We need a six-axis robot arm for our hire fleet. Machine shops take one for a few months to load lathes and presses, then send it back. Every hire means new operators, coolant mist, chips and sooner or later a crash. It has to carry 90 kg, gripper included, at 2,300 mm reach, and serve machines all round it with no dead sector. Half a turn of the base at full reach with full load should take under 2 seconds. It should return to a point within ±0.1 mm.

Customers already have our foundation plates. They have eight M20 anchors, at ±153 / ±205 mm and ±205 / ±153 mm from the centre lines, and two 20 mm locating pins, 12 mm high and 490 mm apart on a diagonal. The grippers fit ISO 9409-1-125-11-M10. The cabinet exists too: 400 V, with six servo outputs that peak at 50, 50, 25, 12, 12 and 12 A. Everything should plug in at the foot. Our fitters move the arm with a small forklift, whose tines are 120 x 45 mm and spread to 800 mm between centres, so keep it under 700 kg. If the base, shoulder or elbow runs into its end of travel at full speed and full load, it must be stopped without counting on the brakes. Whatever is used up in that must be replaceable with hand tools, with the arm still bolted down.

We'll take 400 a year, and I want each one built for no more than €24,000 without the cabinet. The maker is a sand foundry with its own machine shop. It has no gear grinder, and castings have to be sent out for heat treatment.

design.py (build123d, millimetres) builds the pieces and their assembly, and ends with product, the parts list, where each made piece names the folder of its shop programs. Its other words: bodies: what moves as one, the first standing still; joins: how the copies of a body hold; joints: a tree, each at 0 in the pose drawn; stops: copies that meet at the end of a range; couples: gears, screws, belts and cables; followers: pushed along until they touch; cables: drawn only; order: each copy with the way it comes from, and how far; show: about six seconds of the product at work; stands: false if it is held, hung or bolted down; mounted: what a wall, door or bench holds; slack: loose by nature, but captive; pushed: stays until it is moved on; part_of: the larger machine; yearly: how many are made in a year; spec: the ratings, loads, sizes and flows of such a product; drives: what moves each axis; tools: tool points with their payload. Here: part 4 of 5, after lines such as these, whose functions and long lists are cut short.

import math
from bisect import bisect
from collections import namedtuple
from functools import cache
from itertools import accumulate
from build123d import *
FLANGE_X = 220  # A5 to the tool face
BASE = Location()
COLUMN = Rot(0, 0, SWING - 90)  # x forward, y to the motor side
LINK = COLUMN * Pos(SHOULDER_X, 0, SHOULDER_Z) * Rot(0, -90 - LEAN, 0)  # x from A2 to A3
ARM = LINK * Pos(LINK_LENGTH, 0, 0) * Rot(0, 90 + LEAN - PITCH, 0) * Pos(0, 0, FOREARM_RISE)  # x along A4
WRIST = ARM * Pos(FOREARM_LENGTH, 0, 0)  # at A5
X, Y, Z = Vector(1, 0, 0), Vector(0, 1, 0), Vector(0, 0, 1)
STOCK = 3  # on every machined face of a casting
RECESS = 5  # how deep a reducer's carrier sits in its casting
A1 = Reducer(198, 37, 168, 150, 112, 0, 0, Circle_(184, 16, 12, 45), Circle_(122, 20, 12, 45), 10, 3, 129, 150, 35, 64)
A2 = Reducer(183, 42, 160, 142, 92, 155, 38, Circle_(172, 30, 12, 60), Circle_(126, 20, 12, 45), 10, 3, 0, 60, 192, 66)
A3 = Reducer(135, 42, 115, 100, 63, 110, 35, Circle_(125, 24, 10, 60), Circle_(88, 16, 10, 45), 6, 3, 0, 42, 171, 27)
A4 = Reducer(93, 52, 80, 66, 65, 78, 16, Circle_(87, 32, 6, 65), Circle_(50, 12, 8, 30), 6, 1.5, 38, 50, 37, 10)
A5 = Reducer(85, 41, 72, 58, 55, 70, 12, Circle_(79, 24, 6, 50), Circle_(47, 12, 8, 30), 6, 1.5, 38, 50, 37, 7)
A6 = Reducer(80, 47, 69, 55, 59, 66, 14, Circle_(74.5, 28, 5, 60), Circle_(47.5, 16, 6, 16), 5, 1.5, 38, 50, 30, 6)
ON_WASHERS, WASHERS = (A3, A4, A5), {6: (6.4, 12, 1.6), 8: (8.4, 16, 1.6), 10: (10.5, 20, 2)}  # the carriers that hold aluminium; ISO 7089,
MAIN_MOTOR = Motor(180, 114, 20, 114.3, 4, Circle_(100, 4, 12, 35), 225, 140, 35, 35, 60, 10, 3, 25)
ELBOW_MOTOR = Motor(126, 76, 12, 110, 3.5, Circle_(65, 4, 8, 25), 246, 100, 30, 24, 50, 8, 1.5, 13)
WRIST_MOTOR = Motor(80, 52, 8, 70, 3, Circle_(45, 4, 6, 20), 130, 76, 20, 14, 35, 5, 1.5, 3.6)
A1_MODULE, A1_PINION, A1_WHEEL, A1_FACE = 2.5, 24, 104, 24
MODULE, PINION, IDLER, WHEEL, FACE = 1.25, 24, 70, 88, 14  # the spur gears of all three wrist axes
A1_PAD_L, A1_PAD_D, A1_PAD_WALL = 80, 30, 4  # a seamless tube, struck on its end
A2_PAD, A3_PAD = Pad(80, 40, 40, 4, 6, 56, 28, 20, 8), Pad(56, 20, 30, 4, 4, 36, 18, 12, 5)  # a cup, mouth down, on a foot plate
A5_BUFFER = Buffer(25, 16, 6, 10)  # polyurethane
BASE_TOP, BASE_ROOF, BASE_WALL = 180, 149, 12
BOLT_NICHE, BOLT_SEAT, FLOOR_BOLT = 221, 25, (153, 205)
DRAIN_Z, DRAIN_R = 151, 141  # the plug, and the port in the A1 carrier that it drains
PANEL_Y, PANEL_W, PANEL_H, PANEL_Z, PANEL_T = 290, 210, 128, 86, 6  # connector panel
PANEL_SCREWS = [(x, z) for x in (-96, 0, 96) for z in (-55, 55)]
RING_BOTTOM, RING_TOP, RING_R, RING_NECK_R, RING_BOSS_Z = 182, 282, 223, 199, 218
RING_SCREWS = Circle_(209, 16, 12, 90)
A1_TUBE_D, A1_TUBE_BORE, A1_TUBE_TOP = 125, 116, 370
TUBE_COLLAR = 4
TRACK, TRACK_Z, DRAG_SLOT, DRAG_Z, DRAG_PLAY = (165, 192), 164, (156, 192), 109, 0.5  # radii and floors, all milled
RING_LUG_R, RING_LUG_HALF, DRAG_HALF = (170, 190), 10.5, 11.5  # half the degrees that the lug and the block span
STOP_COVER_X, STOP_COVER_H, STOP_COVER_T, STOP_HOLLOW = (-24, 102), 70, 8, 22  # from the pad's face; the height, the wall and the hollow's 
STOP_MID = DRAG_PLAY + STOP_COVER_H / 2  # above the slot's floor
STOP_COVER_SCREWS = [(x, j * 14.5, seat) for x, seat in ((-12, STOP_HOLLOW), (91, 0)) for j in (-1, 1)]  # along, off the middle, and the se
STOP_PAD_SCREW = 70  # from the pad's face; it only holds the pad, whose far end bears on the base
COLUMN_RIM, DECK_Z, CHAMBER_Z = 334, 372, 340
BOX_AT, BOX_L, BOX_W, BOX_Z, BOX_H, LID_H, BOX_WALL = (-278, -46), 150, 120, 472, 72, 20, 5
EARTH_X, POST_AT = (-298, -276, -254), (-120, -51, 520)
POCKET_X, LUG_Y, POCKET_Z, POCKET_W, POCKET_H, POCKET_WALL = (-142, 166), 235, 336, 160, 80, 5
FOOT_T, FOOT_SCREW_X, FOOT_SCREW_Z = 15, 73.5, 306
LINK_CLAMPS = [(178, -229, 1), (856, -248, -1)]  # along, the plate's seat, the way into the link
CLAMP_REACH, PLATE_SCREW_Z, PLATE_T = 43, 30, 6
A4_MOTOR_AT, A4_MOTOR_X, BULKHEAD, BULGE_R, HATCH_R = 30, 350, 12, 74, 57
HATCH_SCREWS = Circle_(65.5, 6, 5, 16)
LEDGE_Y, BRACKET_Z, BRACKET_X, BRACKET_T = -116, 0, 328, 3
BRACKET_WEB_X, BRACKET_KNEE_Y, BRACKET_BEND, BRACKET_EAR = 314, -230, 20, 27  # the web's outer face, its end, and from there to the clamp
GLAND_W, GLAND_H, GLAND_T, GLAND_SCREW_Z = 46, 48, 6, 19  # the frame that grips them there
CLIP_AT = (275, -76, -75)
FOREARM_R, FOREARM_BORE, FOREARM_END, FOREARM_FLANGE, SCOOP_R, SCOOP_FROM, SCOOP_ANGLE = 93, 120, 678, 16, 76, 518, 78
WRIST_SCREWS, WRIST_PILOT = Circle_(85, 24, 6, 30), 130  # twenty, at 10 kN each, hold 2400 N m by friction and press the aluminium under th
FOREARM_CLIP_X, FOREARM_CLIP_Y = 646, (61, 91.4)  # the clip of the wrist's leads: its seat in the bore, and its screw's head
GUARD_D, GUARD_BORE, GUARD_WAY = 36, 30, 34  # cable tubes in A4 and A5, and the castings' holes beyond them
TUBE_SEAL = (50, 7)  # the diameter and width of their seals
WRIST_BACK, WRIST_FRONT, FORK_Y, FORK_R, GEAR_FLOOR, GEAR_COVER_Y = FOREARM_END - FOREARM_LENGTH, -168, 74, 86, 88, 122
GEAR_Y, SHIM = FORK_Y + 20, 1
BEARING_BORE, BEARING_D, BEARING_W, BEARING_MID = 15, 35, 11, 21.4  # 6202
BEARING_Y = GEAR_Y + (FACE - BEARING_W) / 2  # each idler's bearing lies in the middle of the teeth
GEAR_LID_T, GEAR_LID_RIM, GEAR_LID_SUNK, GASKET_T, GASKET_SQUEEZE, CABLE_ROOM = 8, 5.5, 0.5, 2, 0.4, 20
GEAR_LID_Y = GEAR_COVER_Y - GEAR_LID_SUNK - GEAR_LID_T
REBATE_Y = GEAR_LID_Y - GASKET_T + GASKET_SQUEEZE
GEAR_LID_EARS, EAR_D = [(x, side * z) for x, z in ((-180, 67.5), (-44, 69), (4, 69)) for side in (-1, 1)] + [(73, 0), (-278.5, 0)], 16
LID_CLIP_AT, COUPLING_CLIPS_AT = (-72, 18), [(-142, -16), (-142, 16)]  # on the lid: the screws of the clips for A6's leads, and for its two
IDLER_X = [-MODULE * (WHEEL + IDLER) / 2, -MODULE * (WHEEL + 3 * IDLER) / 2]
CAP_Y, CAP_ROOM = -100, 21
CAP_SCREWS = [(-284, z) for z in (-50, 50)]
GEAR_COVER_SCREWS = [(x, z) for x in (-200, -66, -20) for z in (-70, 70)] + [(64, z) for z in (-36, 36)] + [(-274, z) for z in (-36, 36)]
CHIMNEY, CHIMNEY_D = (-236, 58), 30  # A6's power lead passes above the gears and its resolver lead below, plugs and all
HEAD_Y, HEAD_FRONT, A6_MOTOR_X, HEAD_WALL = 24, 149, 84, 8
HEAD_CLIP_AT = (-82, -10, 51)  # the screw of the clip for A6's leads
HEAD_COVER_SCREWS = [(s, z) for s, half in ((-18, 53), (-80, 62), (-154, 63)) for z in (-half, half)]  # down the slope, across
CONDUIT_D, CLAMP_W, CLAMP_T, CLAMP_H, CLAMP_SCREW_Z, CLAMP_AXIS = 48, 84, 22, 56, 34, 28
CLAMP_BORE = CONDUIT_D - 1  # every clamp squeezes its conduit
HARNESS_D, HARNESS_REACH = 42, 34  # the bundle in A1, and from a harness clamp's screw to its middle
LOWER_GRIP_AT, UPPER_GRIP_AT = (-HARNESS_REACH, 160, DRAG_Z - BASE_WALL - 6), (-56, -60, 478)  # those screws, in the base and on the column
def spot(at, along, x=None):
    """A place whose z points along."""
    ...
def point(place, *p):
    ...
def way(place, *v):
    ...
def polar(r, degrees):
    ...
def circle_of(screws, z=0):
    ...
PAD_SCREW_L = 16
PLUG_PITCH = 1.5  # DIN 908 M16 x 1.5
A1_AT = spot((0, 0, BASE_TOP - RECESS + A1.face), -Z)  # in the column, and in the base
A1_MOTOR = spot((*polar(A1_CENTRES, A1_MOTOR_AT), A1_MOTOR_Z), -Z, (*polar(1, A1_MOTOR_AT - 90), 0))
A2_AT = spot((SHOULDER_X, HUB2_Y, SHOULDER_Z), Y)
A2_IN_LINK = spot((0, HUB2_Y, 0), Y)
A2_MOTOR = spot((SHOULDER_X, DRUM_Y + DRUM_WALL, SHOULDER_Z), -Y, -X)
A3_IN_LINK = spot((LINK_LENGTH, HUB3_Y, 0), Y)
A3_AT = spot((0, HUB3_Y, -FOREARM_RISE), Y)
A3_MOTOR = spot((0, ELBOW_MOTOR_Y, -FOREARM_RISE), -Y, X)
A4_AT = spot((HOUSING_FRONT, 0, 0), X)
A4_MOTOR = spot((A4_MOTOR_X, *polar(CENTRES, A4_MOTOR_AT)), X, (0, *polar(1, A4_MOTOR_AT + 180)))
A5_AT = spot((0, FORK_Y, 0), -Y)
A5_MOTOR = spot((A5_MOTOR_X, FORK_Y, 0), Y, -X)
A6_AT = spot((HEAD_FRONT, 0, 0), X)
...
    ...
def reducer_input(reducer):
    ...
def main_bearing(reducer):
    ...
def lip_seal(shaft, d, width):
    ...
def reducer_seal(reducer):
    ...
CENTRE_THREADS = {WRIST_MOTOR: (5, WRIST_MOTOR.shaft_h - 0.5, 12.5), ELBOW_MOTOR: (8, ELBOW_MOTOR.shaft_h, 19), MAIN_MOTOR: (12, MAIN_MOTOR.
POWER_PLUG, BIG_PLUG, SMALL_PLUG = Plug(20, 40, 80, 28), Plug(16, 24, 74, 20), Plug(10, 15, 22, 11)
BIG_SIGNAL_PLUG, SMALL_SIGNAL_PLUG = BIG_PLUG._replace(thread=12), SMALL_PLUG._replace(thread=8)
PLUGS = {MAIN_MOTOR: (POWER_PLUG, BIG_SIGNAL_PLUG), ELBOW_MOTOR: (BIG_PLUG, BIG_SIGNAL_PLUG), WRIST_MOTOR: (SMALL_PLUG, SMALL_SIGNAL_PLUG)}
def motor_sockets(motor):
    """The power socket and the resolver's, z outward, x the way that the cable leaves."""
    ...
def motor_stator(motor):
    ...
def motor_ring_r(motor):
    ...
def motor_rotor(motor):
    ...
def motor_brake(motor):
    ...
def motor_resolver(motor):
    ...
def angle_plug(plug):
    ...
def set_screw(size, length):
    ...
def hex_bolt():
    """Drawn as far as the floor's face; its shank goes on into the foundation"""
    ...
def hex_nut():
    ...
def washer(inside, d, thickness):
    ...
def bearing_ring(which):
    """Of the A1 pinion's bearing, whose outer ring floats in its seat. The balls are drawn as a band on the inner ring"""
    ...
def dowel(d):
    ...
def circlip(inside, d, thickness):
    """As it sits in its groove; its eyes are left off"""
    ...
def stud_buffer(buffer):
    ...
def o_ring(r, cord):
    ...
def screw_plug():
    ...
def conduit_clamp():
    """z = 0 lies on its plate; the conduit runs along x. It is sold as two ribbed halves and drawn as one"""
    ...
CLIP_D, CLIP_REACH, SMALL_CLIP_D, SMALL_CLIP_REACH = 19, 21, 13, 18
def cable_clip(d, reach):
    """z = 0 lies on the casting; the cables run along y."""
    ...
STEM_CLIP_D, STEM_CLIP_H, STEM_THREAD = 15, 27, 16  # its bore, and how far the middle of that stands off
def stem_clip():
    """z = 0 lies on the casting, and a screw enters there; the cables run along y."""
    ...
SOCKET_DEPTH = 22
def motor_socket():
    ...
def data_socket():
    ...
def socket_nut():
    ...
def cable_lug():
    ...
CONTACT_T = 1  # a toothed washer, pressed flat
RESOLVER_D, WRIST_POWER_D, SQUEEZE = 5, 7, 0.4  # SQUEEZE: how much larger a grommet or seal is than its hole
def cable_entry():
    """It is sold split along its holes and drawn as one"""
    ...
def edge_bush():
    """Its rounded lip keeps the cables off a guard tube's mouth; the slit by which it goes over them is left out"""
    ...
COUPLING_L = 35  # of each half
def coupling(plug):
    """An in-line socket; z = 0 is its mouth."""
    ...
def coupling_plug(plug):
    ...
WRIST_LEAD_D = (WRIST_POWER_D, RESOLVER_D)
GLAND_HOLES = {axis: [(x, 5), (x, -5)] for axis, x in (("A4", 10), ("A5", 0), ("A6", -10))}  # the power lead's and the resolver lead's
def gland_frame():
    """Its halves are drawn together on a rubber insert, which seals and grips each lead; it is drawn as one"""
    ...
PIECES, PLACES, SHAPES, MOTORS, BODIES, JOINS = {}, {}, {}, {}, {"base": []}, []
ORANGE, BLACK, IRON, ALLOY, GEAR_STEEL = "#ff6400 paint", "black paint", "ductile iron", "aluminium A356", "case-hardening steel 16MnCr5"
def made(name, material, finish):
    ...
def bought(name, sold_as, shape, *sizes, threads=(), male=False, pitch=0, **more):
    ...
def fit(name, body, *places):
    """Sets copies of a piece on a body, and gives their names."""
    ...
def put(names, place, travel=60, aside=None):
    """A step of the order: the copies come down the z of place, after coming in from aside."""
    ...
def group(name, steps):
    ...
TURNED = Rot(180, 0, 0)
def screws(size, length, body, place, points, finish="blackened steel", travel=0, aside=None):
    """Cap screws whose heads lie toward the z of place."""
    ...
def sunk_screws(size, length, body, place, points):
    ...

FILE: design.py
def washers(size, body, place, points, finish="blackened steel", aside=None):
    name = {ORANGE: "Painted washer", "zinc steel": "Plated washer"}.get(finish, "Washer") + f" M{size}"
    bought(name, f"ISO7089 M{size}", washer, *WASHERS[size], finish=finish)
    return put(fit(name, body, *[place * Pos(*p) for p in points]), place, 10, aside)


def seal(r, cord, body, place):
    """An O-ring in a groove of the face at place, which it leaves toward z."""
    size = f"{2 * r - cord:g}x{cord:g}"
    return fit(bought(f"O-ring {size}", f"ORING {size}", o_ring, r, cord, finish="black rubber"), body, place * Pos(0, 0, -0.28 * cord))


def pressed(names, into, place, travel=30):
    JOINS.extend([name, into, "press"] for name in names)
    return put(names, place, travel)


def pin(d, body, into, place):
    """A dowel, m6 in H7; drawn at its nominal size"""
    return pressed(fit(bought(f"Dowel {d}", f"ISO2338 {d}x{2 * d}", dowel, d, finish="steel"), body, place), into, place)


def gauge(body, into, place):
    return pressed(fit("Gauge bush", body, place), into, place, 15)


def buffers(buffer, body, places):
    sold_as = f"polyurethane stop buffer {buffer.d} x {buffer.h}, with an M{buffer.stud} stud"
    name = bought(f"Buffer {buffer.d}", sold_as, stud_buffer, buffer, threads=[(buffer.stud, (0, 0, 0), (0, 0, -buffer.length))], male=True, finish="#ff6400 plastic", material="TPU", grams=buffer.stud**2 // 2)
    return [put(fit(name, body, place), place, buffer.length + 2) for place in places]


def cup_buffers(pad, body, places, finish="blackened steel"):
    heads = [(i * pad.pitch / 2, 0, pad.plate) for i in (-1, 1)]
    return [step for place in places for step in (put(fit(f"Buffer {pad.length}", body, place), place, 10), screws(pad.screw, PAD_SCREW_L, body, place, heads, finish, pad.h + PAD_SCREW_L))]


def earth(body, place, length=12, **way_in):
    """A lug on a toothed washer, on bare metal."""
    return [put(fit("Contact washer", body, place), place, 15, **way_in), put(fit("Cable lug", body, place * Pos(0, 0, CONTACT_T)), place, 15, **way_in),
            screws(6, length, body, place, [(0, 0, CONTACT_T + 1.5)], "zinc steel", 220 * bool(way_in))]


def oil_plug(body, place):
    return put(fit("Oil plug", body, place), place, 30)


def port_plugs(size, body, place, points):
    name = bought(f"Port plug M{size}", f"ISO4026 M{size}x8", set_screw, size, 8, finish="zinc steel")
    return put(fit(name, body, *[place * Pos(*p) for p in points]), place, 12)


for name, material, finish in [
    ("Base", IRON, BLACK), ("A1 ring", IRON, ORANGE), ("Column", IRON, ORANGE), ("Link arm", IRON, ORANGE),
    *[(n, ALLOY, ORANGE) for n in ("Elbow housing", "Elbow cover", "Forearm", "Wrist body", "Gear cover", "Motor cap", "Swivel head", "Head cover")],
    ("Electronics box", ALLOY, BLACK), ("Box lid", ALLOY, BLACK), ("Resolver board", "FR4", "green plastic"), ("Tool flange", "alloy steel 42CrMo4", "blackened steel"),
    *[(n, GEAR_STEEL, "steel") for n in ("A1 wheel", "A1 pinion", "Wrist wheel", "Wrist pinion", "Idler")],
    *[(n, "steel C45", "steel") for n in ("A1 guard tube", "A4 guard tube", "A5 guard tube", "Idler axle")], ("Gauge bush", "stainless steel 303", "stainless steel"),
    ("Fork pocket", "mild steel S235", "#55575b paint"), ("Pocket foot", "mild steel S235", "#55575b paint"), ("Column clamp", "aluminium 5052-H32", "aluminium"),
    *[(n, "steel DC01", "zinc steel") for n in ("Clamp plate", "Conduit bracket", "Connector panel")],
    ("Gear lid", "aluminium 5052-H32", "aluminium"), ("Lid gasket", "rubber NBR", "black rubber"),
    ("Drag stop", "steel C45", "blackened steel"), ("Stop pad", "mild steel S235", "blackened steel"), ("Stop cover", "mild steel S235", BLACK),
    *[(n, "mild steel S235", ORANGE) for n in ("Buffer 80", "Buffer 56")],
]:
    made(name, material, finish)

bought("Oil plug", "screw plug DIN 908 M16 x 1.5", screw_plug, threads=[(16, (0, 0, 0), (0, 0, -12))], male=True, pitch=PLUG_PITCH, finish="zinc steel", material="steel", grams=28)
bought("Conduit clamp", "split aluminium clamp for corrugated conduit 48", conduit_clamp, threads=[(6, (0, y, 0), (0, y, 16)) for y in (-CLAMP_SCREW_Z, CLAMP_SCREW_Z)], finish="aluminium", material="aluminium", grams=160)
POWER, SIGNAL = "power insert and coding, 4 + 4 poles", "signal insert and coding, 12 poles"
PLUG_NAMES = {plug: bought(name, sold_as, angle_plug, plug, threads=[(plug.thread, (0, 0, 0), (0, 0, -7))], male=True, finish="chrome", material="zinc", grams=grams) for name, plug, sold_as, grams in (
    ("Power plug", POWER_PLUG, f"M40 angle plug, {POWER}, 70 A", 420), ("Large plug", BIG_PLUG, f"M23 angle plug, {POWER}, 30 A", 130), ("Small plug", SMALL_PLUG, f"M15 angle plug, {POWER}, 14 A", 30),
    ("Large signal plug", BIG_SIGNAL_PLUG, f"M23 angle plug, {SIGNAL}", 120), ("Small signal plug", SMALL_SIGNAL_PLUG, f"M15 angle plug, {SIGNAL}", 30))}
bought("Contact washer", "toothed lock washer DIN 6798 A for M6", washer, 6.4, 11, CONTACT_T, finish="zinc steel", material="steel", grams=0.4)
bought("Edge bush", "slit snap bush 30", edge_bush, finish="black plastic", material="TPU", grams=2)
bought("Wrist tube seal", "radial shaft seal 36 x 50 x 7", lip_seal, GUARD_D - SQUEEZE, TUBE_SEAL[0] + SQUEEZE / 2, TUBE_SEAL[1], finish="black rubber", material="rubber FKM", grams=9)
bought("Cable lug", "ring terminal M6", cable_lug, finish="tin", material="copper", grams=4)
bought("Pinion washer", "large washer DIN 440 for M5", washer, 5.5, 18, 2, finish="blackened steel", material="steel", grams=3.6)
for ring_name in ("inner", "outer"):
    bought(f"Pinion bearing {ring_name} ring", "sealed ball bearing 6010-2RS, 50 x 80 x 16", bearing_ring, ring_name, finish="steel", material="steel", grams=130)
bought("Pinion circlip", "circlip DIN 471 50 x 2", circlip, CLIP_GROOVE[0], 56, 2, finish="blackened steel", material="spring steel", grams=10, flexible=True)
# At 1.4 N m/A, A1's 3413 rpm raise 289 V and A2's peak takes 48 A; at 0.95 N m/A, A6's 5867 rpm raise 337 V and A4's peak takes 11 A.
MOTOR_NAMES = {MAIN_MOTOR: ("Main motor", "28 N m at stall, 5.5 kW at 3000 rpm, peak 70 N m at 50 A, up to 4500 rpm,"),
               ELBOW_MOTOR: ("Elbow motor", "14 N m at stall, 3.5 kW at 3000 rpm, peak 35 N m at 25 A, up to 4500 rpm,"),
               WRIST_MOTOR: ("Wrist motor", "3.8 N m at stall, 1.4 kW at 4500 rpm, peak 11.4 N m at 12 A, up to 6500 rpm,")}


def fit_motor(motor, axis, body, place, phase=0, input_gear=None):
    """The steps that build a motor aside, with its O-ring and its pinion or its reducer's input gear; and its stator and rotor."""
    name, rating = MOTOR_NAMES[motor]
    sold_as, (thread, end, depth) = f"AC servomotor {rating} 400 V, with 24 V brake, resolver and thermal protector", CENTRE_THREADS[motor]
    sockets = [(plug.thread, s.position, point(s, 0, 0, -8)) for s, plug in zip(motor_sockets(motor), PLUGS[motor])]
    centre = [(thread, (0, 0, end), (0, 0, end - depth))]
    part = lambda what, shape, share, finish, **more: bought(f"{name} {what}", sold_as, shape, motor, grams=round(1000 * motor.kg * share), material="steel", finish=finish, **more)
    rotor, clocked, MOTORS[axis] = f"{axis} rotor", place * Rot(0, 0, phase), (motor, body, place)
    unit = fit(part("stator", motor_stator, 0.61, "#17171c paint", threads=sockets), body, place) + fit(part("rotor", motor_rotor, 0.28, "steel", threads=centre), rotor, clocked)
    unit += fit(part("brake", motor_brake, 0.1, "blackened steel"), body, place) + fit(part("resolver", motor_resolver, 0.008, "copper"), body, place)
    steps = [put(unit, place), put(seal(motor_ring_r(motor), motor.cord, body, place), place, 70)]
    if motor is WRIST_MOTOR:
        end = clocked * Pos(0, 0, motor.shaft_h)
        steps += [put(fit("Wrist pinion", rotor, end * Pos(0, 0, -PINION_W)), place, 20), put(fit("Pinion washer", rotor, end), place, 5), screws(5, 12, rotor, end, [(0, 0, 2)])]
    elif axis == "A1":
        pinion = clocked * Pos(0, 0, A1_PINION_TOP + A1_PINION_L) * TURNED
        gear, journal = fit("A1 pinion", rotor, pinion), pinion * Pos(0, 0, JOURNAL_Z)
        rings = fit("Pinion bearing inner ring", rotor, journal) + fit("Pinion bearing outer ring", body, journal)
        clip = fit("Pinion circlip", rotor, pinion * Pos(0, 0, CLIP_Z))
        JOINS.extend([[rings[0], gear[0], "press"], [clip[0], gear[0], "snap"]])
        steps += [group("A1 pinion", [put(gear, pinion), put(rings, pinion, 80), put(clip, pinion, 65)]), put(["@A1 pinion"], place, 70), screws(12, 80, rotor, pinion * TURNED, [(0, 0, -DRAW_BOLT_Z)])]
    else:
        steps += [put([input_gear], place, motor.shaft_h), screws(thread, DRAW_BOLTS[motor][0], rotor, place, [(0, 0, draw_bolt_seat(motor))], travel=120)]
    return [group(f"{axis} motor", steps)], unit[:2]


def motor_screws(motor, body, place, **way_in):
    return screws(motor.screws.size, motor.screws.length, body, place * TURNED, circle_of(motor.screws, motor.plate), **way_in)


def motor_plugs(motor, body, place):
    return [put(fit(PLUG_NAMES[plug], body, place * s), place * s, 10) for s, plug in zip(motor_sockets(motor), PLUGS[motor])]


# What the wrist's reducers are ordered to: torque, and the tilting moment on their bearings, in work and in an emergency stop.
# With the arm level the load tilts A4 with 990 N m, and with 1500 N m in a lift at 0.5 g.
WRIST_DUTIES = {r: f"; {rated} N m, {peak} N m to accelerate; tilting moment {moment} N m, {2 * moment} N m at most" for r, rated, peak, moment in ((A4, 450, 1100, 1650), (A5, 410, 1000, 1300), (A6, 330, 600, 900))}


def fit_reducer(reducer, axis, case_body, carrier_body, place, input_body, phase=0, wheel_name=None):
    """A reducer built aside with its O-rings, dowel and wheel; and its input and carrier."""
    r, sold_as = reducer, f"{'hollow ' * bool(reducer.bore)}cycloidal reducer {2 * reducer.band_r} mm, {reducer.ratio}:1, with main bearings" + WRIST_DUTIES.get(reducer, "")
    part = lambda what, shape, share, finish="steel", material="steel", **more: bought(f"{axis} {what}", sold_as, shape, r, grams=round(1000 * r.kg * share), material=material, finish=finish, **more)
    clocked = place * Rot(0, 0, phase)
    unit = fit(part("reducer input", reducer_input, 0.06 if wheel_name else 0.04, threads=input_threads(r) if wheel_name else ()), input_body, clocked)
    unit += fit(part("reducer carrier", reducer_carrier, 0.52 if wheel_name else 0.54, threads=carrier_threads(r)), carrier_body, place)
    unit += fit(part("reducer case", reducer_case, 0.35, "steel" if r is A1 else ORANGE, threads=[(8, p.position, point(p, 0, 0, -10)) for p in case_ports(r)]), case_body, place)
    unit += fit(part("main bearing", main_bearing, 0.034), case_body, *[place * Pos(0, 0, z) for z in bearing_size(r)[2]])
    unit += fit(part("oil seal", reducer_seal, 0.002, "black rubber", "rubber FKM"), case_body, place * Pos(0, 0, r.face - RECESS - 3) * TURNED)
    back = place * (TURNED if r.back_r else Pos(0, 0, r.band_h))
    steps = [put(unit[r in DIRECT :], place), put(seal(case_ring_r(r), r.cord, case_body, back), back, 100), put(seal(carrier_ring_r(r), r.cord, carrier_body, place * Pos(0, 0, r.face)), place, 20)]
    steps.append(pin(r.dowel, carrier_body, unit[1], place * Pos(r.carrier_screws.r, 0, r.face - r.dowel)))
    if r in TUBED:
        steps.append(put(seal(collar_ring_r(r), r.cord, carrier_body, place * Pos(0, 0, r.face)), place, 20))
    if r is A1:
        steps.append(put(seal(*DRAIN_RING, carrier_body, A1_AT * Pos(0, DRAIN_R, r.face)), place, 20))
    if wheel_name:
        z, _, circle = INPUT_SEATS[r]
        on_input = clocked * Pos(0, 0, z) * TURNED
        steps += [put(fit(wheel_name, input_body, on_input), on_input, 20), screws(circle.size, circle.length, input_body, on_input, circle_of(circle, A1_FACE if r is A1 else FACE))]
    return [group(f"{axis} reducer", steps)], unit[:2]


def case_screws(reducer, body, place):
    s = reducer.case_screws
    return screws(s.size, s.length, body, place, circle_of(s, reducer.band_h), ORANGE)

def carrier_screws(reducer, body, place):
    s, seat = reducer.carrier_screws, reducer.face + CARRIER_GRIPS[reducer]
    if reducer not in ON_WASHERS:
        return [screws(s.size, s.length, body, place, circle_of(s, seat))]
    return [washers(s.size, body, place, circle_of(s, seat)), screws(s.size, s.length, body, place, circle_of(s, seat + WASHERS[s.size][2]))]


def cover_screws(body, place, points, finish="blackened steel"):
    return screws(5, 20, body, place, [(*p, COVER_GRIP + COVER_WELL) for p in points], finish)


def mesh(gear, teeth, other, gap):
    """The turn about z that sets a tooth of the gear (or a gap) toward the other gear."""
    toward = point(gear.inverse(), *other.position)
    return math.degrees(math.atan2(toward.Y, toward.X)) + gap * 180 / teeth


def clamp_steps(body, plate, place, thickness):
    """A conduit clamp under a plate whose outer face is at place, z outward."""
    under = place * Pos(0, 0, -thickness) * TURNED
    return [put(plate, place), put(fit("Conduit clamp", body, under), under, 20), screws(6, 16, body, place, [(0, y, 0) for y in (-CLAMP_SCREW_Z, CLAMP_SCREW_Z)], "zinc steel")]


# the swivel head, with A6
at = WRIST * A6_AT
reducer, A6_UNIT = fit_reducer(A6, "A6", "head", "flange", at, "A6 input", mesh(A6_AT, WHEEL, A6_MOTOR, 0), "Wrist wheel")
motor, A6_DRIVE = fit_motor(WRIST_MOTOR, "A6", "head", WRIST * A6_MOTOR, mesh(A6_MOTOR, PINION, A6_AT, 1))
FLANGE = WRIST * spot((FLANGE_X, 0, 0), X)
HEAD_STEPS = [put(fit("Swivel head", "head", WRIST), WRIST), gauge("head", "Swivel head-1", WRIST * HEAD_GAUGE),
              port_plugs(6, "head", WRIST * spot((A6_MOTOR_X - STOCK + 1, 0, 0), -X), [(y, z, 0) for y, z in HEAD_PORTS]),
              *reducer, put(["@A6 reducer"], at), case_screws(A6, "head", at), put(fit("Tool flange", "flange", FLANGE), FLANGE, 20), *carrier_screws(A6, "flange", at)]
OUT_OF_HEAD, HEAD_CLIP = way(WRIST, 0, -180, 0), WRIST * spot(HEAD_CLIP_AT, -Y, (0.84, 0, -0.54))
A6_MOTOR_STEPS = [put(fit("Small clip", "head", HEAD_CLIP), HEAD_CLIP, 130), screws(6, 12, "head", HEAD_CLIP, [(0, 0, 2)], "zinc steel", 130),
                  *motor, put(["@A6 motor"], at * TURNED, 46, OUT_OF_HEAD), motor_screws(WRIST_MOTOR, "head", WRIST * A6_MOTOR, travel=170, aside=OUT_OF_HEAD), *motor_plugs(WRIST_MOTOR, "head", WRIST * A6_MOTOR),
                  put(fit("Head cover", "head", WRIST), WRIST * HEAD_JOINT, 20, OUT_OF_HEAD), cover_screws("head", WRIST * HEAD_JOINT, HEAD_COVER_SCREWS)]

# the wrist body, with A5
at, far, near = WRIST * A5_AT, WRIST * spot((0, 0, 0), Y), WRIST * spot((0, 0, 0), -Y)
reducer, A5_UNIT = fit_reducer(A5, "A5", "forearm", "head", at, "A5 input", 180, "Wrist wheel")
motor, A5_DRIVE = fit_motor(WRIST_MOTOR, "A5", "forearm", WRIST * A5_MOTOR, 180 + 180 / PINION)
bought("Idler bearing inner ring", "BEARING 6202", washer, BEARING_BORE, BEARING_MID, BEARING_W, finish="steel")
bought("Idler bearing outer ring", "BEARING 6202", washer, BEARING_MID + 0.1, BEARING_D, BEARING_W, finish="steel")
bought("Idler shim", "shim ring DIN 988 15 x 21 x 1", washer, BEARING_BORE, 21, SHIM, finish="steel", material="steel", grams=1.3)
bought("Idler circlip", "circlip DIN 472 35 x 1.5", circlip, 30.2, IDLER_GROOVE[0], 1.5, finish="blackened steel", material="spring steel", grams=3, flexible=True)
bought("Small clip", "cushioned P-clip 13", cable_clip, SMALL_CLIP_D, SMALL_CLIP_REACH, finish="zinc steel", material="steel", grams=10)
bought("Coupling clip", "cushioned P-clip 15", cable_clip, SMALL_PLUG.d, SMALL_CLIP_REACH, finish="zinc steel", material="steel", grams=11)
lid = far * Pos(0, 0, GEAR_LID_Y)
LID_TOP = lid * Pos(0, 0, GEAR_LID_T)
WRIST_CLIP = LID_TOP * Pos(*LID_CLIP_AT) * Rot(0, 0, -90)
# A6's power coupling and its signal coupling lie on the lid, their mouths toward the forearm.
COUPLINGS = [LID_TOP * spot((x - 22, y + math.copysign(SMALL_CLIP_REACH, y), SMALL_PLUG.d / 2 + 1.6), -X) for x, y in COUPLING_CLIPS_AT]
WRIST_STEPS = [put(fit("Wrist body", "forearm", WRIST), WRIST), gauge("forearm", "Wrist body-1", WRIST * WRIST_GAUGE), port_plugs(8, "forearm", near, [(x, z, -FORK_Y - 1) for x, z in GREASE_PORTS]),
               pin(6, "forearm", "Wrist body-1", ARM * spot(WRIST_DOWEL + X * 6, -X)), *buffers(A5_BUFFER, "forearm", [WRIST * b for b in A5_BUFFERS]),
               *reducer, put(["@A5 reducer"], at, 120), case_screws(A5, "forearm", at),
               *motor, put(["@A5 motor"], near, 240), motor_screws(WRIST_MOTOR, "forearm", WRIST * A5_MOTOR)]
for k, x in enumerate(IDLER_X, 1):
    axle, body = far * Pos(x, 0, BEARING_Y), f"A5 idler {k}"
    gear, clip = fit("Idler", body, axle * Pos(0, 0, -IDLER_RIM) * Rot(0, 0, 180 / IDLER * (k % 2))), fit("Idler circlip", body, axle * Pos(0, 0, BEARING_W))
    rings = fit("Idler bearing outer ring", body, axle) + fit("Idler bearing inner ring", "forearm", axle)
    JOINS += [[rings[0], gear[0], "press"], [clip[0], gear[0], "snap"]]
    WRIST_STEPS += [put(fit("Idler shim", "forearm", axle * Pos(0, 0, -SHIM)), far, 40), group(body, [put(gear, far), put(rings, far, 20), put(clip, far, 10)]), put([f"@{body}"], far, 40),
                    put(fit("Idler axle", "forearm", axle * Pos(0, 0, BEARING_W)), far, 40)]
WRIST_STEPS += [put(fit("A5 guard tube", "head", at * Pos(0, 0, A5.face + TUBE_COLLAR) * TURNED), at, 125), group("head", HEAD_STEPS), put(["@head"], at, 150), *carrier_screws(A5, "head", at), *A6_MOTOR_STEPS,
                put(fit("Lid gasket", "forearm", far * Pos(0, 0, REBATE_Y)), far, 20),
                group("lid", [put(fit("Gear lid", "forearm", lid), far), pressed(fit("Wrist tube seal", "forearm", lid * Pos(0, 0, TUBE_SEAL[1]) * TURNED), "Gear lid-1", near, 15)]), put(["@lid"], far, 20),
                sunk_screws(4, 16, "forearm", LID_TOP, GEAR_LID_EARS), screws(6, 50, "forearm", LID_TOP, [(x, 0, 0) for x in IDLER_X]),
                pressed(fit("Edge bush", "head", far * Pos(0, 0, GEAR_COVER_Y + 1)), "A5 guard tube-1", far, 15), put(fit("Small clip", "forearm", WRIST_CLIP), far, 20)]
# The wrist is bolted on with its motor cap and gear cover off. The harness's leads are drawn out there and plugged in; they are unplugged there before it is taken off.
PLUGGING_IN = motor_plugs(WRIST_MOTOR, "forearm", WRIST * A5_MOTOR)
for kind, insert, plug, mouth, p in zip(("Power", "Signal"), (f"{POWER}, 14 A", SIGNAL), PLUGS[WRIST_MOTOR], COUPLINGS, COUPLING_CLIPS_AT):
    metal = {"finish": "chrome", "material": "zinc", "grams": 25}
    socket = fit(bought(f"{kind} coupling", f"M15 in-line socket, {insert}", coupling, plug, threads=[(plug.thread, (0, 0, 0), (0, 0, -8))], **metal), "forearm", mouth)
    clip = fit("Coupling clip", "forearm", LID_TOP * Pos(*p) * Rot(0, 0, math.copysign(90, p[1])))
    JOINS.append([clip[0], socket[0], "clamp"])
    WRIST_STEPS += [group(f"{kind} coupling", [put(clip, far), put(socket, mouth, 30)]), put([f"@{kind} coupling"], far, 20)]
    PLUGGING_IN.append(put(fit(bought(f"{kind} coupling plug", f"M15 straight plug, {insert}", coupling_plug, plug, threads=[(plug.thread, (0, 0, 0), (0, 0, -7))], male=True, **metal), "forearm", mouth), mouth, 10))
WRIST_STEPS.append(screws(6, 10, "forearm", LID_TOP, [(*p, 2) for p in (LID_CLIP_AT, *COUPLING_CLIPS_AT)], "zinc steel"))
PLUGGING_IN += [put(fit("Gear cover", "forearm", WRIST), far), cover_screws("forearm", far * Pos(0, 0, GEAR_COVER_Y), GEAR_COVER_SCREWS),
                put(fit("Motor cap", "forearm", WRIST), near), cover_screws("forearm", near * Pos(0, 0, -CAP_Y), CAP_SCREWS)]

# the elbow housing, with A4 and the forearm
at, side = ARM * A4_AT, ARM * spot((0, 0, 0), -Y)
reducer, A4_UNIT = fit_reducer(A4, "A4", "elbow", "forearm", at, "A4 input", mesh(A4_AT, WHEEL, A4_MOTOR, 0), "Wrist wheel")
motor, A4_DRIVE = fit_motor(WRIST_MOTOR, "A4", "elbow", ARM * A4_MOTOR, mesh(A4_MOTOR, PINION, A4_AT, 1))
bought("Cable clip", "cushioned P-clip 19", cable_clip, CLIP_D, CLIP_REACH, finish="zinc steel", material="steel", grams=14)
bought("Harness clamp", "cushioned cable clamp 42", cable_clip, HARNESS_D, HARNESS_REACH, finish="zinc steel", material="steel", grams=30)
bought("Gland frame", "split cable gland frame 46 x 48 with strain relief, for three cables of 7 and three of 5", gland_frame, finish="aluminium", material="aluminium", grams=30)
bought("Stem clip", "cushioned pipe clip 15 with an M6 boss", stem_clip, threads=[(6, (0, 0, 0), (0, 0, STEM_THREAD))], finish="zinc steel", material="steel", grams=22)
CLIP = ARM * spot(CLIP_AT, -Y, (-0.87, 0, -0.5))
ARM_CLAMP = ARM * EAR * Pos(BRACKET_EAR, 0, 0)
ELBOW_STEPS = [put(fit("Elbow housing", "elbow", ARM), ARM), *[gauge("elbow", "Elbow housing-1", ARM * g) for g in ELBOW_GAUGES], oil_plug("elbow", ARM * ELBOW_PLUG),
               port_plugs(8, "elbow", ARM * ELBOW_PORT, [(0, 0, -0.5)]), put(fit("Gland frame", "elbow", ARM * GLAND), side, 30), screws(4, 16, "elbow", ARM * GLAND, [(0, j * GLAND_SCREW_Z, GLAND_T) for j in (-1, 1)], "zinc steel"),
               pressed(fit("Wrist tube seal", "elbow", ARM * spot((A4_MOTOR_X + BULKHEAD - TUBE_SEAL[1], 0, 0), X)), "Elbow housing-1", at, 70), *cup_buffers(A3_PAD, "elbow", [ARM * b for b in A3_BUFFERS]),
               *reducer, put(["@A4 reducer"], at), case_screws(A4, "elbow", at), put(fit("A4 guard tube", "forearm", at * Pos(0, 0, A4.face + TUBE_COLLAR) * TURNED), at, 140),
               put(fit("Forearm", "forearm", ARM), at, 30), *carrier_screws(A4, "forearm", at),
               put(fit("Stem clip", "forearm", ARM * FOREARM_CLIP), ARM * FOREARM_CLIP, 10, way(ARM, 60, 0, 0)), sunk_screws(6, 40, "forearm", ARM * spot((FOREARM_CLIP_X, FOREARM_CLIP_Y[1], 0), Y), [(0, 0)]),
               pressed(fit("Edge bush", "forearm", ARM * spot((A4_MOTOR_X - 2, 0, 0), -X)), "A4 guard tube-1", at * TURNED, 15),
               *motor, put(["@A4 motor"], at * TURNED, 360), motor_screws(WRIST_MOTOR, "elbow", ARM * A4_MOTOR, travel=340), *motor_plugs(WRIST_MOTOR, "elbow", ARM * A4_MOTOR),
               put(fit("Elbow cover", "elbow", ARM * HATCH), ARM * HATCH, 20), screws(5, HATCH_SCREWS.length, "elbow", ARM * HATCH, circle_of(HATCH_SCREWS, HATCH_T)),
               group("wrist", WRIST_STEPS), put(["@wrist"], at, 70)]
for k in range(4):  # five screws in each scoop
    behind, five = ARM * WRIST_JOINT * TURNED, WRIST_SCREW_PLACES[5 * k : 5 * k + 5]
    seats, aside = [(*p[:2], FOREARM_FLANGE) for p in five], way(behind, *five[2])
    ELBOW_STEPS += [washers(6, "forearm", behind, seats, ORANGE, aside), screws(6, WRIST_SCREWS.length, "forearm", behind * Pos(0, 0, WASHERS[6][2]), seats, ORANGE, aside=aside)]
ELBOW_STEPS += PLUGGING_IN
BRACKET_SEATS = [(x, z, BRACKET_T - y) for x, y, z in BRACKET_SCREWS]
ELBOW_FITTINGS = [group("bracket", clamp_steps("elbow", fit("Conduit bracket", "elbow", ARM), ARM_CLAMP, BRACKET_T)), put(["@bracket"], side),
                  washers(6, "elbow", side, BRACKET_SEATS, "zinc steel"), screws(6, 16, "elbow", side * Pos(0, 0, WASHERS[6][2]), BRACKET_SEATS, "zinc steel"),
                  put(fit("Cable clip", "elbow", CLIP), CLIP), washers(6, "elbow", CLIP, [(0, 0, 2)], "zinc steel"), screws(6, 16, "elbow", CLIP, [(0, 0, 2 + WASHERS[6][2])], "zinc steel"),
                  *earth("elbow", ARM * ELBOW_EARTH)]

# the link arm, with both reducers
LINK_STEPS = [put(fit("Link arm", "link", LINK), LINK), *[gauge("link", "Link arm-1", LINK * g) for g in (LINK_GAUGE, HUB2_GAUGE)], *earth("link", LINK * LINK_EARTH, aside=way(LINK, -120, -300, 0))]
for k, (x, y, way_in) in enumerate(LINK_CLAMPS, 1):
    plate = LINK * spot((x, y, 0), -Y, X * way_in)
    LINK_STEPS += [group(f"clamp {k}", clamp_steps("link", fit("Clamp plate", "link", plate * Pos(0, 0, -PLATE_T)), plate, PLATE_T)),
                   put([f"@clamp {k}"], plate * Rot(0, -90, 0), 55, way(plate, 0, 0, 120)), screws(6, 16, "link", plate, [(CLAMP_REACH, z, PLATE_GRIP) for z in (-PLATE_SCREW_Z, PLATE_SCREW_Z)])]
at2, at3 = COLUMN * A2_AT, ARM * A3_AT
reducer, A2_UNIT = fit_reducer(A2, "A2", "link", "column", at2, "A2 rotor", 180)
LINK_STEPS += [*reducer, put(["@A2 reducer"], at2), case_screws(A2, "link", LINK * A2_IN_LINK)]
reducer, A3_UNIT = fit_reducer(A3, "A3", "link", "elbow", at3, "A3 rotor")
LINK_STEPS += [*reducer, put(["@A3 reducer"], at3), case_screws(A3, "link", LINK * A3_IN_LINK)]
# the cases are clocked to the link arm
PLACES["A2 reducer case"], PLACES["A3 reducer case"] = [LINK * A2_IN_LINK], [LINK * A3_IN_LINK]
LINK_STEPS += [port_plugs(8, "link", LINK * hub * port, [(0, 0, 0)]) for r, hub in ((A2, A2_IN_LINK), (A3, A3_IN_LINK)) for port in case_ports(r)]

# the column, with A1
at = COLUMN * A1_AT
reducer, A1_UNIT = fit_reducer(A1, "A1", "column", "base", at, "A1 input", mesh(A1_AT, A1_WHEEL, A1_MOTOR, 0), "A1 wheel")
PLACES["A1 reducer carrier"], PLACES["Dowel 10"][-1] = [A1_AT], A1_AT * Pos(A1.carrier_screws.r, 0, A1.face - A1.dowel)  # clocked to the base
bought("A1 tube seal", "radial shaft seal 125 x 150 x 12", lip_seal, A1_TUBE_D - SQUEEZE, 150 + SQUEEZE / 2, 12, finish="black rubber", material="rubber FKM", grams=70)
LOWER_GRIP, UPPER_GRIP, POST = spot(LOWER_GRIP_AT, -Z, X), COLUMN * spot(UPPER_GRIP_AT, Y, X), COLUMN * spot(POST_AT, Z, Y)
COLUMN_STEPS = [put(fit("Column", "column", COLUMN), COLUMN), pressed(fit("A1 tube seal", "column", Pos(0, 0, CHAMBER_Z + 12) * TURNED), "Column-1", TURNED, 90),
                oil_plug("column", COLUMN * COLUMN_PLUG), gauge("column", "Column-1", COLUMN * DRUM_GAUGE), *cup_buffers(A2_PAD, "column", [COLUMN * b for b in A2_BUFFERS], ORANGE),
                put(fit("Harness clamp", "column", UPPER_GRIP), UPPER_GRIP, 20), screws(6, 12, "column", UPPER_GRIP, [(0, 0, 2)], "zinc steel")]
TURNTABLE_STEPS = [put(fit("A1 ring", "column", COLUMN), COLUMN), *reducer, put(["@A1 reducer"], COLUMN, 130), screws(12, A1.case_screws.length, "column", at * TURNED, circle_of(A1.case_screws, -13)),
                   put(fit(bought("O-ring 396x2", "ORING 396x2", o_ring, A1.band_r + 1, RING_CORD, finish="black rubber"), "column", Pos(0, 0, RING_TOP + 0.8)), COLUMN, 80),
                   pin(10, "column", "A1 ring-1", COLUMN * Pos(*RING_DOWEL) * Pos(0, 0, -10)), group("column", COLUMN_STEPS), put(["@column"], COLUMN, 80), screws(12, RING_SCREWS.length, "column", COLUMN * TURNED, circle_of(RING_SCREWS, -RING_BOSS_Z), ORANGE)]

# the base
bought("Motor socket", "heavy-duty bulkhead socket, size 24 B, keyed, with two modules of 70 A, one of 40 A and three of 16 A", motor_socket, finish="grey paint", material="aluminium", grams=320)
DATA_NAME = "M23 panel socket, keyed, 17 poles, with nut"
bought("Data socket", DATA_NAME, data_socket, threads=[(DATA_SOCKET_D, (0, 0, -1), (0, 0, -SOCKET_DEPTH))], male=True, pitch=1.5, finish="chrome", material="zinc", grams=55)
bought("Socket nut", "lock nut M25 x 1.5", socket_nut, threads=[(DATA_SOCKET_D, (0, 0, 0), (0, 0, 4))], pitch=1.5, finish="chrome", material="brass", grams=8)
bought("Nut M6", "ISO4032 M6", hex_nut, finish="zinc steel")
bought("Floor bolt", "floor anchor M20 with hexagon head", hex_bolt, threads=[(20, (0, 0, 0), (0, 0, -BOLT_SEAT - 3))], male=True, finish="zinc steel", material="steel", grams=140, hosted=True)
bought("Floor washer", "ISO7089 M20", washer, 21, 37, 3, finish="zinc steel")
outside, inside = PANEL * Pos(0, 0, PANEL_T), PANEL * Rot(0, 180, 0)
BASE_LUG = PANEL * Pos(*EARTH_STUD, 0) * Rot(0, 180, 0)
PANEL_STEPS = [put(fit("Connector panel", "base", PANEL), PANEL), put(fit("Motor socket", "base", outside * Pos(*MOTOR_SOCKET)), PANEL), screws(4, 10, "base", outside, [(*p, 4) for p in MOTOR_SOCKET_SCREWS], "zinc steel"),
               put(fit("Data socket", "base", outside * Pos(*DATA_SOCKET)), PANEL), put(fit("Socket nut", "base", PANEL * Pos(*DATA_SOCKET, -4)), inside),
               *earth("base", BASE_LUG, 20),
               *[put(fit("Nut M6", "base", outside * Pos(*EARTH_STUD, z)), PANEL) for z in (0, 5.2)]]  # the cabinet's earth lead goes between the nuts
ORDER = [{"put": fit("Base", "base", BASE)}, oil_plug("base", BASE_PLUG), gauge("base", "Base-1", BASE_GAUGE), put(fit("Harness clamp", "base", LOWER_GRIP), LOWER_GRIP, 120), screws(6, 12, "base", LOWER_GRIP, [(0, 0, 2)], "zinc steel", 120),
         put(fit("A1 guard tube", "base", Pos(0, 0, BASE_TOP - RECESS - TUBE_COLLAR)), BASE),
         group("turntable", TURNTABLE_STEPS), put(["@turntable"], BASE, 240), *carrier_screws(A1, "base", A1_AT),
         group("panel", PANEL_STEPS), put(["@panel"], PANEL), screws(6, 16, "base", outside, [(*p, 0) for p in PANEL_SCREWS], "zinc steel")]
# The drag stop and its pads go in, and are changed, from outside, with the robot on its base.
TO_NOTCH = DRAG_WAY + 2 * DRAG_HALF + 1

ORDER.append({**put(fit("Drag stop", "drag stop", Pos(0, 0, DRAG_Z)), NOTCHES[1], 110), "turn": {"at": [0, 0, 0], "axis": [0, 0, 1], "angle": TO_NOTCH}})
for side, notch in NOTCHES.items():
    radial, seat = way(notch, 0, 0, side), DRAG_SLOT[1]
    cover = fit("Stop cover", "base", notch * spot((0, STOP_MID, side * seat), Z * side))
    pad = fit("Stop pad", "base", notch * spot((0, STOP_MID, side * (seat - A1_PAD_D / 2)), Z * side))
    inward, outward = spot(in_notch(side, STOP_PAD_SCREW, seat - A1_PAD_D, STOP_MID), -radial), spot((0, 0, 0), radial)
    heads = [tuple(point(outward.inverse(), *in_notch(side, along, seat + out + STOP_COVER_T, STOP_MID + up))) for along, up, out in STOP_COVER_SCREWS]
    ORDER += [group(f"stop {side}", [put(cover, outward), put(pad, inward, 10), washers(6, "base", inward, [(0, 0, 0)]), screws(6, 40, "base", inward, [(0, 0, WASHERS[6][2])])]),
              put([f"@stop {side}"], outward, 90), screws(8, 20, "base", outward, heads)]
for k in range(4):
    pair, outward = FLOOR_BOLTS[k::4], Vector(FLOOR_BOLTS[k]) + FLOOR_BOLTS[k + 4]
    ORDER += [put(fit("Floor washer", "base", *[Pos(*p, BOLT_SEAT) for p in pair]), BASE, 5, outward), put(fit("Floor bolt", "base", *[Pos(*p, BOLT_SEAT + 3) for p in pair]), BASE, 32, outward)]

# the electronics box and the harness's fittings
box = COLUMN * BOX
bought("Cable entry", "split rubber cable entry 52 x 24, for seven cables of 5", cable_entry, finish="black rubber", material="rubber EPDM", grams=14)
SADDLE = COLUMN * SADDLE_SEAT * Pos(0, 0, CLAMP_BORE / 2)
COLUMN_CLAMP = SADDLE * spot((-COLUMN_CLAMP_T / 2, 0, 0), X)
entry = fit("Cable entry", "column", box * ENTRY * Pos(0, 0, -0.3))
ORDER += [group("box", [put(fit("Electronics box", "column", box), box), pressed(entry, "Electronics box-1", box * ENTRY, 15)]), put(["@box"], box, 260), screws(6, 16, "column", box, [(*p, BOX_WALL - 0.5) for p in BOX_FEET], "zinc steel", 90),
          put(fit("Resolver board", "column", box * Pos(0, 0, BOARD_Z)), box, 80), screws(3, 8, "column", box, [(*p, BOARD_Z + BOARD_T) for p in BOARD_SCREWS], "zinc steel", 70),
          put(fit("Box lid", "column", box * Pos(0, 0, BOX_H)), box), cover_screws("column", box * Pos(0, 0, BOX_H), LID_SCREWS),
          *[step for place in COLUMN_EARTHS for step in earth("column", COLUMN * place)],
          put(fit("Column clamp", "column", COLUMN_CLAMP), COLUMN, 30), screws(8, 20, "column", SADDLE, [(0, y, SADDLE_FOOT) for y in COLUMN_CLAMP_SCREWS], "zinc steel", 160)]

# the main motors, the link arm and the arm
motor, A1_DRIVE = fit_motor(MAIN_MOTOR, "A1", "column", COLUMN * A1_MOTOR, mesh(A1_MOTOR, A1_PINION, A1_AT, 1))
ORDER += [*motor, put(["@A1 motor"], COLUMN, 150), motor_screws(MAIN_MOTOR, "column", COLUMN * A1_MOTOR, travel=300), *motor_plugs(MAIN_MOTOR, "column", COLUMN * A1_MOTOR),
          put(fit("Small clip", "column", POST), POST, 240), screws(6, 16, "column", POST, [(0, 0, 2)], "zinc steel", 240)]
ORDER += [group("link", LINK_STEPS), put(["@link"], at2 * TURNED, 120), *carrier_screws(A2, "column", at2)]
motor, A2_DRIVE = fit_motor(MAIN_MOTOR, "A2", "column", COLUMN * A2_MOTOR, input_gear=A2_UNIT[0])
ORDER += [*motor, put(["@A2 motor"], at2, 200), motor_screws(MAIN_MOTOR, "column", COLUMN * A2_MOTOR), *motor_plugs(MAIN_MOTOR, "column", COLUMN * A2_MOTOR)]
ORDER += [group("arm", ELBOW_STEPS), put(["@arm"], at3, 80), *carrier_screws(A3, "elbow", at3)]
motor, A3_DRIVE = fit_motor(ELBOW_MOTOR, "A3", "elbow", ARM * A3_MOTOR, input_gear=A3_UNIT[0])
ORDER += [*motor, put(["@A3 motor"], at3, 150), motor_screws(ELBOW_MOTOR, "elbow", ARM * A3_MOTOR, travel=300), *motor_plugs(ELBOW_MOTOR, "elbow", ARM * A3_MOTOR), *ELBOW_FITTINGS]

# the fork pockets: for transport, and taken off before the robot works
bought("Pocket washer", "ISO7089 M16", washer, 17, 30, 3, finish="blackened steel")
for k, sign in enumerate((-1, 1), 1):
    outward = COLUMN * spot((0, sign * LUG_Y, FOOT_SCREW_Z), Y * sign)
    tube = fit("Fork pocket", "column", COLUMN * Pos(0, sign * (LUG_Y + FOOT_T + POCKET_W / 2), POCKET_Z + POCKET_H / 2) * Rot(90 + 90 * sign, 0, 0))
    foot = fit("Pocket foot", "column", COLUMN * spot((0, sign * LUG_Y + FOOT_T * (sign > 0), 0), -Y))
    JOINS.append([foot[0], tube[0], "weld"])  # MAG welds along the tube's upper and lower corner
    ORDER += [group(f"pocket {k}", [put(tube, COLUMN), put(foot, outward * TURNED, 20)]), put([f"@pocket {k}"], outward), put(fit("Pocket washer", "column", *[outward * Pos(i * FOOT_SCREW_X, 0, FOOT_T) for i in (-1, 1)]), outward, 20),
              screws(16, 40, "column", outward, [(i * FOOT_SCREW_X, 0, FOOT_T + 3) for i in (-1, 1)])]

# ---------------------------------------------------------------- cables

# The controller's cabinet is left out. It feeds, through the base's sockets:
#   motors     0 to 400 V three-phase, one servo amplifier each; peak 50 A (A1, A2), 25 A (A3), 12 A (A4 to A6); the motor socket, then one power cable each,
#              of 6, 2.5 and 1 mm2, to plugs of 70, 30 and 14 A; that of A6, like its resolver's, parts at a coupling under the wrist's gear cover
#   brakes     24 V DC, 1.2 A (A1, A2), 0.8 A (A3), 0.4 A (A4 to A6), one output each; two more cores of the same power cables
#   board      24 V DC, 0.3 A, and the RS-485 link; the data socket, then the data cable to J7, a plug of another series than J1 to J6. The cabinet's battery holds this rail for 10 s after the mains fail,
#              so the board counts the motors' turns until the brakes have stopped them; it stores the counts when it senses the rail falling
#   resolvers  excitation, sine, cosine and the winding's temperature sensor; J1 to J6 of the board, one screened cable each
#   earth      the panel's stud to the column's lugs, and from there to the link arm and to the elbow housing; each power cable earths its motor, and so the wrist's castings
# The wrist's leads are torsion cable for 360 degrees a metre. They twist between the gland frame and the forearm's clip, and between the clips on the gear lid and in the head.
# Fuses and the emergency stop are the cabinet's; the stop takes the torque off all six amplifiers and drops the brakes.


def stations(body, place, *rows):
    """Rows (x, y, z) or (x, y, z, direction) on a body."""
    return [(body, point(place, *row[:3]), way(place, *row[3]).normalized() if len(row) > 3 else None) for row in rows]


def smooth(route):
    """Gives the stations that have no direction that of the curve through their neighbours."""
    ahead = lambda a, b: (b[1] - a[1]).normalized()
    return [(s[0], s[1], s[2] or (ahead(route[k - 1], s) + ahead(s, route[k + 1])).normalized()) for k, s in enumerate(route)]


def strand(route, u, v):
    """One cable of a bundle, u and v off its middle."""
    across, found = way(COLUMN, 0, 1, 0), []
    for body, at, along in smooth(route):
        across = (across - along * across.dot(along)).normalized()
        found.append((body, at + across * u + along.cross(across) * v, along))
    return found


def cable(d, finish, *parts):
    return {"d": d, "finish": finish, "through": [[body, list(at), list(along)] for body, at, along in smooth([s for part in parts for s in part])]}


def backward(route):
    return [(body, at, along and -along) for body, at, along in route[::-1]]


def into_plug(axis, k):
    """The last station of a motor's power cable (0) or resolver cable (1)."""
    motor, body, place = MOTORS[axis]
    plug = PLUGS[motor][k]
    return stations(body, place * motor_sockets(motor)[k], (plug.length, 0, plug.rise, -X))


def out_of_lug(body, place):
    return stations(body, place, (20, 0, CONTACT_T + 3, X))


def out_of_box(k):
    (x, y), z = BOARD_PLUGS[k], BOX_CABLES[k][1]
    return stations("column", COLUMN * BOX, (x, y, BOARD_Z + BOARD_T + BOARD_PLUG_H, Z), (x + z - 27, y, z, X), (BOX_L / 2 + 4, y, z, X))


def out_of_socket(x, y):
    return stations("base", PANEL, (x, y, PANEL_T - SOCKET_DEPTH, -Z))


def gripped(body, place, d, reach, sign):
    """Both ends of a clip."""
    return stations(body, place, *[(reach, sign * y, d / 2 + 1.6, Y * sign) for y in (-8, 8)])


def in_base(u, v):
    """A cable's way from the base's clamp to the foot of A1, where it lies u and v off the bundle's middle."""
    return backward(strand(backward(IN_BASE + UP_A1[:1]), u, -v))[:-1]


IN_BASE = gripped("base", LOWER_GRIP, HARNESS_D, HARNESS_REACH, 1) + stations("base", BASE, (0, 90, 68, -Y))
UP_A1 = stations("base", BASE, (0, 0, 170, Z)) + stations("column", COLUMN, (0, 0, 350, Z)) + gripped("column", UPPER_GRIP, HARNESS_D, HARNESS_REACH, -1)
# It keeps inboard of the link arm and then below it, and the conduit turns outward over the fork pocket, as far as the link arm comes down on A2's rear buffer.
ARCH = stations("column", COLUMN, (-34, -38, 530), (-76, -40, 570), (-134, -56, 560), (-156, -76, 508), (-144, -94, 458), (-113, -124, 436))
LOWER_LOOP = stations("column", SADDLE, (-14, 0, 0, X), (14, 0, 0, X)) + stations("column", COLUMN, (-36, -238, 441), (20, -286, 442), (101, -303, 442), (197, -285, 452))
LOWER_LOOP += stations("link", LINK, (-48, -252, 22), (40, -236, 0), (110, -208, 0))
LINK_CLAMP_AXES = [(x + dx, y + PLATE_T + CLAMP_AXIS, 0, X) for x, y, _ in LINK_CLAMPS for dx in (-14, 14)]
LOWER_LOOP += stations("link", LINK, *LINK_CLAMP_AXES[:2])
IN_LINK = stations("link", LINK, (350, -192, 0), (700, -212, 0))
# It stands outboard of the link arm, whose flank passes inside it at A3's rear limit.
UPPER_LOOP = stations("link", LINK, *LINK_CLAMP_AXES[2:], (962, -241, 52), (1013, -274, 96))
UPPER_LOOP += stations("elbow", ARM, (-91, -292, -71), (-58, -300, -32), (50, -323, -13), (152, -346, -18), (221, -336, -17), (253, -310, -12))
UPPER_LOOP += stations("elbow", ARM_CLAMP, *[(x, 0, -BRACKET_T - CLAMP_AXIS, -X) for x in (14, -14)])
TRUNK = UP_A1 + ARCH + LOWER_LOOP + IN_LINK + UPPER_LOOP
# A loop in the elbow housing lengthens the run that takes A4's twist, and one on the gear lid and one in the head that which takes A5's
THROUGH_A4 = stations("elbow", ARM, (204, -52, 24, (-1, 0, 0.3)), (116, -52, 44, -X), (90, -45, 36), (80, -28, 18), (90, -11, 0), (116, -4, -12), (230, -4, -26, X), (335, 0, 0, X))
THROUGH_A4 += stations("forearm", ARM, (FOREARM_BACK + 40, 0, 0, X)) + stations("forearm", ARM * FOREARM_CLIP, *[(0, y, STEM_CLIP_H, Y) for y in (-8, 8)])
OVER_LID = GEAR_LID_Y + GEAR_LID_T + SMALL_CLIP_D / 2 + 1.6
THROUGH_A5 = gripped("forearm", WRIST_CLIP, SMALL_CLIP_D, SMALL_CLIP_REACH, 1)
THROUGH_A5 += stations("forearm", WRIST, *[(u, OVER_LID, v) for u, v in (polar(44, a) for a in (90, 45, 0, -45))], (0, OVER_LID, -46, -X), (-24, OVER_LID, -46, -X))
THROUGH_A5 += stations("forearm", WRIST, (-40, 131, -39), (-47, 133, -23), (-40, 134, -7), (-23, 135, 0, X), (-4, 128, 0, (1, -1, 0)), (3, 110, 0, -Y))
THROUGH_A5 += stations("head", WRIST, (-2, 12, 0, -Y), (6, -8, 0, (1, -1, 0)), (28, -16, 0, X), (49, -16, 9), (58, -16, 30), (49, -16, 51), (28, -16, 60, -X), (-26, -18, 62, -X))
THROUGH_A5 += gripped("head", HEAD_CLIP, SMALL_CLIP_D, SMALL_CLIP_REACH, -1)
TO_A3 = stations("elbow", ARM, (258, -152, 4, (-0.5, 0.8, -0.3)), (242, -102, -36)) + gripped("elbow", CLIP, CLIP_D, CLIP_REACH, 1)
TO_A3 += stations("elbow", ARM, (275, -64, -138), (229, -5, -175), (176, 55, -196, (-0.6, 0.75, -0.25)))
JOINS_TRUNK = len(UP_A1 + ARCH) - 2
# where each cable lies in the bundle
POWER_AT = {"A1": (11, 8), "A2": (11, -7.5), "A3": (-2, -9), "A4": (0, 0), "A5": (-2, 7), "A6": (-7.5, -1)}
RESOLVER_AT = {"A3": (5.5, -8), "A4": (8, -3), "A5": (6.5, 2.5), "A6": (4.5, 7.5)}
IN_A4, IN_A5 = {"A5": [(-2.6, -2.6), (3.5, -3.5)], "A6": [(2.6, 2.6), (-3.5, 3.5)]}, [(0, 2.6), (0, -3.6)]
DATA_AT, EARTH_AT = (-3, 15), [(-14, 6), (-9, 5.5), (-10, -7)]
POWER_D = {"A1": 14, "A2": 14, "A3": 9, **dict.fromkeys(("A4", "A5", "A6"), WRIST_POWER_D)}


# from the harness's upper clamp to each main motor's power plug, and from the post's clip to its resolver's
ON_COLUMN = {"A1": ([(-4, 5, 570), (4, 72, 608), (6, 150, 610), (-4, 230, 548, -Z), (-50, 215, 500)], [(-64, -16, 556), (-22, 62, 606), (-10, 150, 590), (-12, 182, 548, -Z), (-36, 175, 522)]),
             "A2": ([(-20, -8, 592), (-8, 56, 634), (20, 124, 628), (80, 162, 601, (1, 0.15, -0.1))], [(-66, -20, 572), (0, 64, 624), (30, 160, 600), (104, 183, 551, X)])}
IN_POST_CLIP = {"A1": (3.2, 0), "A2": (0.5, 3.6), "data": (-2.8, -1)}


def in_post_clip(lead):
    """From the box's side of the clip to the other."""
    u, v = IN_POST_CLIP[lead]
    return gripped("column", POST * Pos(u, 0, v), SMALL_CLIP_D, SMALL_CLIP_REACH, -1)


def through_gland(axis, k):
    return stations("elbow", ARM * GLAND, *[(*GLAND_HOLES[axis][k], z, -Z) for z in (GLAND_T + 4, -8)])


def in_wrist(axis, k):
    """From the forearm's clip to A5's plug, or up a chimney to A6's coupling."""
    s, (x, z) = 1 - 2 * k, CHIMNEY
    if axis == "A5":
        return stations("forearm", WRIST, (-336, 6, -10 * s), (-297, -56, -10 * s, -Y)) + into_plug(axis, k)
    way_there = stations("forearm", WRIST, (-332, 18, 20 * s), (x - 42, 12, (z - 6) * s, X), (x - 7, 48, (z - 4) * s, Y), (x - 7, 100, (z - 5) * s, Y), (x + 1, 123, (z - 9) * s))
    return way_there + stations("forearm", COUPLINGS[k], (0, 0, COUPLING_L, -Z))


def to_motor(axis, k):
    """From the foot of A1, or from the arch, to the motor's plug or A6's coupling."""
    s, end = 2 * k - 1, len(UP_A1 if axis in ON_COLUMN else TRUNK)
    shared = strand(TRUNK, *(POWER_AT, RESOLVER_AT)[k].get(axis, (0, 0)))[JOINS_TRUNK * k : end]
    if axis in IN_A4:
        return shared + through_gland(axis, k) + strand(THROUGH_A4, *IN_A4[axis][k]) + in_wrist(axis, k)
    if axis in ON_COLUMN:
        way_there = (in_post_clip(axis) if k else []) + stations("column", COLUMN, *ON_COLUMN[axis][k])
    elif axis == "A4":
        way_there = through_gland(axis, k) + stations("elbow", ARM, (238, -38 + 3 * s, 6 - 6 * s), (204, -20 + 5 * s, 1 - 7 * s), (189, 8 + 5 * s, 6 - 8 * s, (0, *polar(1, A4_MOTOR_AT))))
    else:
        way_there = strand(TO_A3, 0, (-2.5, 5)[k]) + stations("elbow", ARM, *[[(125, 122, -206), (99, 160, -188)], [(130, 122, -216), (100, 170, -212)]][k])
    return shared + way_there + into_plug(axis, k)


GREY, EARTH = "grey rubber", "#3c6e46 plastic"
AXES = list(POWER_D)
CABLES = [cable(POWER_D[a], GREY, out_of_socket(MOTOR_SOCKET[0] + x, MOTOR_SOCKET[1]), in_base(*POWER_AT[a]), to_motor(a, 0)) for a, x in zip(AXES, (-38, 38, -22, 22, -7, 7))]
CABLES += [cable(RESOLVER_D, GREY, out_of_box(k), to_motor(a, 1)) for a, k in zip(AXES, RESOLVER_ENTRIES)]

CABLES += [cable(d, GREY, stations("forearm", COUPLINGS[k], (0, 0, -COUPLING_L, -Z)), strand(THROUGH_A5, *IN_A5[k]), into_plug("A6", k)) for k, d in enumerate(WRIST_LEAD_D)]
CABLES += [cable(RESOLVER_D, GREY, out_of_socket(*DATA_SOCKET), in_base(*DATA_AT), strand(UP_A1, *DATA_AT), stations("column", COLUMN, (-50, -32, 522)), backward(out_of_box(DATA_ENTRY) + in_post_clip("data")))]
EARTH_WAYS = [out_of_lug("column", COLUMN * lug) + stations("column", COLUMN, (x + 48, -106, 421 + 2 * k), (-178, -122 - 6 * k, 412 + 5 * k)) for k, (x, lug) in enumerate(zip(EARTH_X, COLUMN_EARTHS))]
INTO_LINK = len(UP_A1 + ARCH + LOWER_LOOP)
EARTH_ENDS = [stations("column", COLUMN, (-160, -98, 450)) + backward(in_base(*EARTH_AT[0]) + strand(TRUNK, *EARTH_AT[0])[:JOINS_TRUNK]) + stations("base", BASE, (0, 225, 72), (6, 268, 61, Y)) + backward(out_of_lug("base", BASE_LUG)),
              strand(TRUNK, *EARTH_AT[1])[JOINS_TRUNK + 1 : INTO_LINK] + stations("link", LINK, (235, -182, -14), (262, -140, -28, Y), (240, -104, -32)) + backward(out_of_lug("link", LINK * LINK_EARTH)),
              strand(TRUNK, *EARTH_AT[2])[JOINS_TRUNK + 1 :] + stations("elbow", ARM, (262, -150, 2), (238, -118, 4)) + backward(out_of_lug("elbow", ARM * ELBOW_EARTH))]
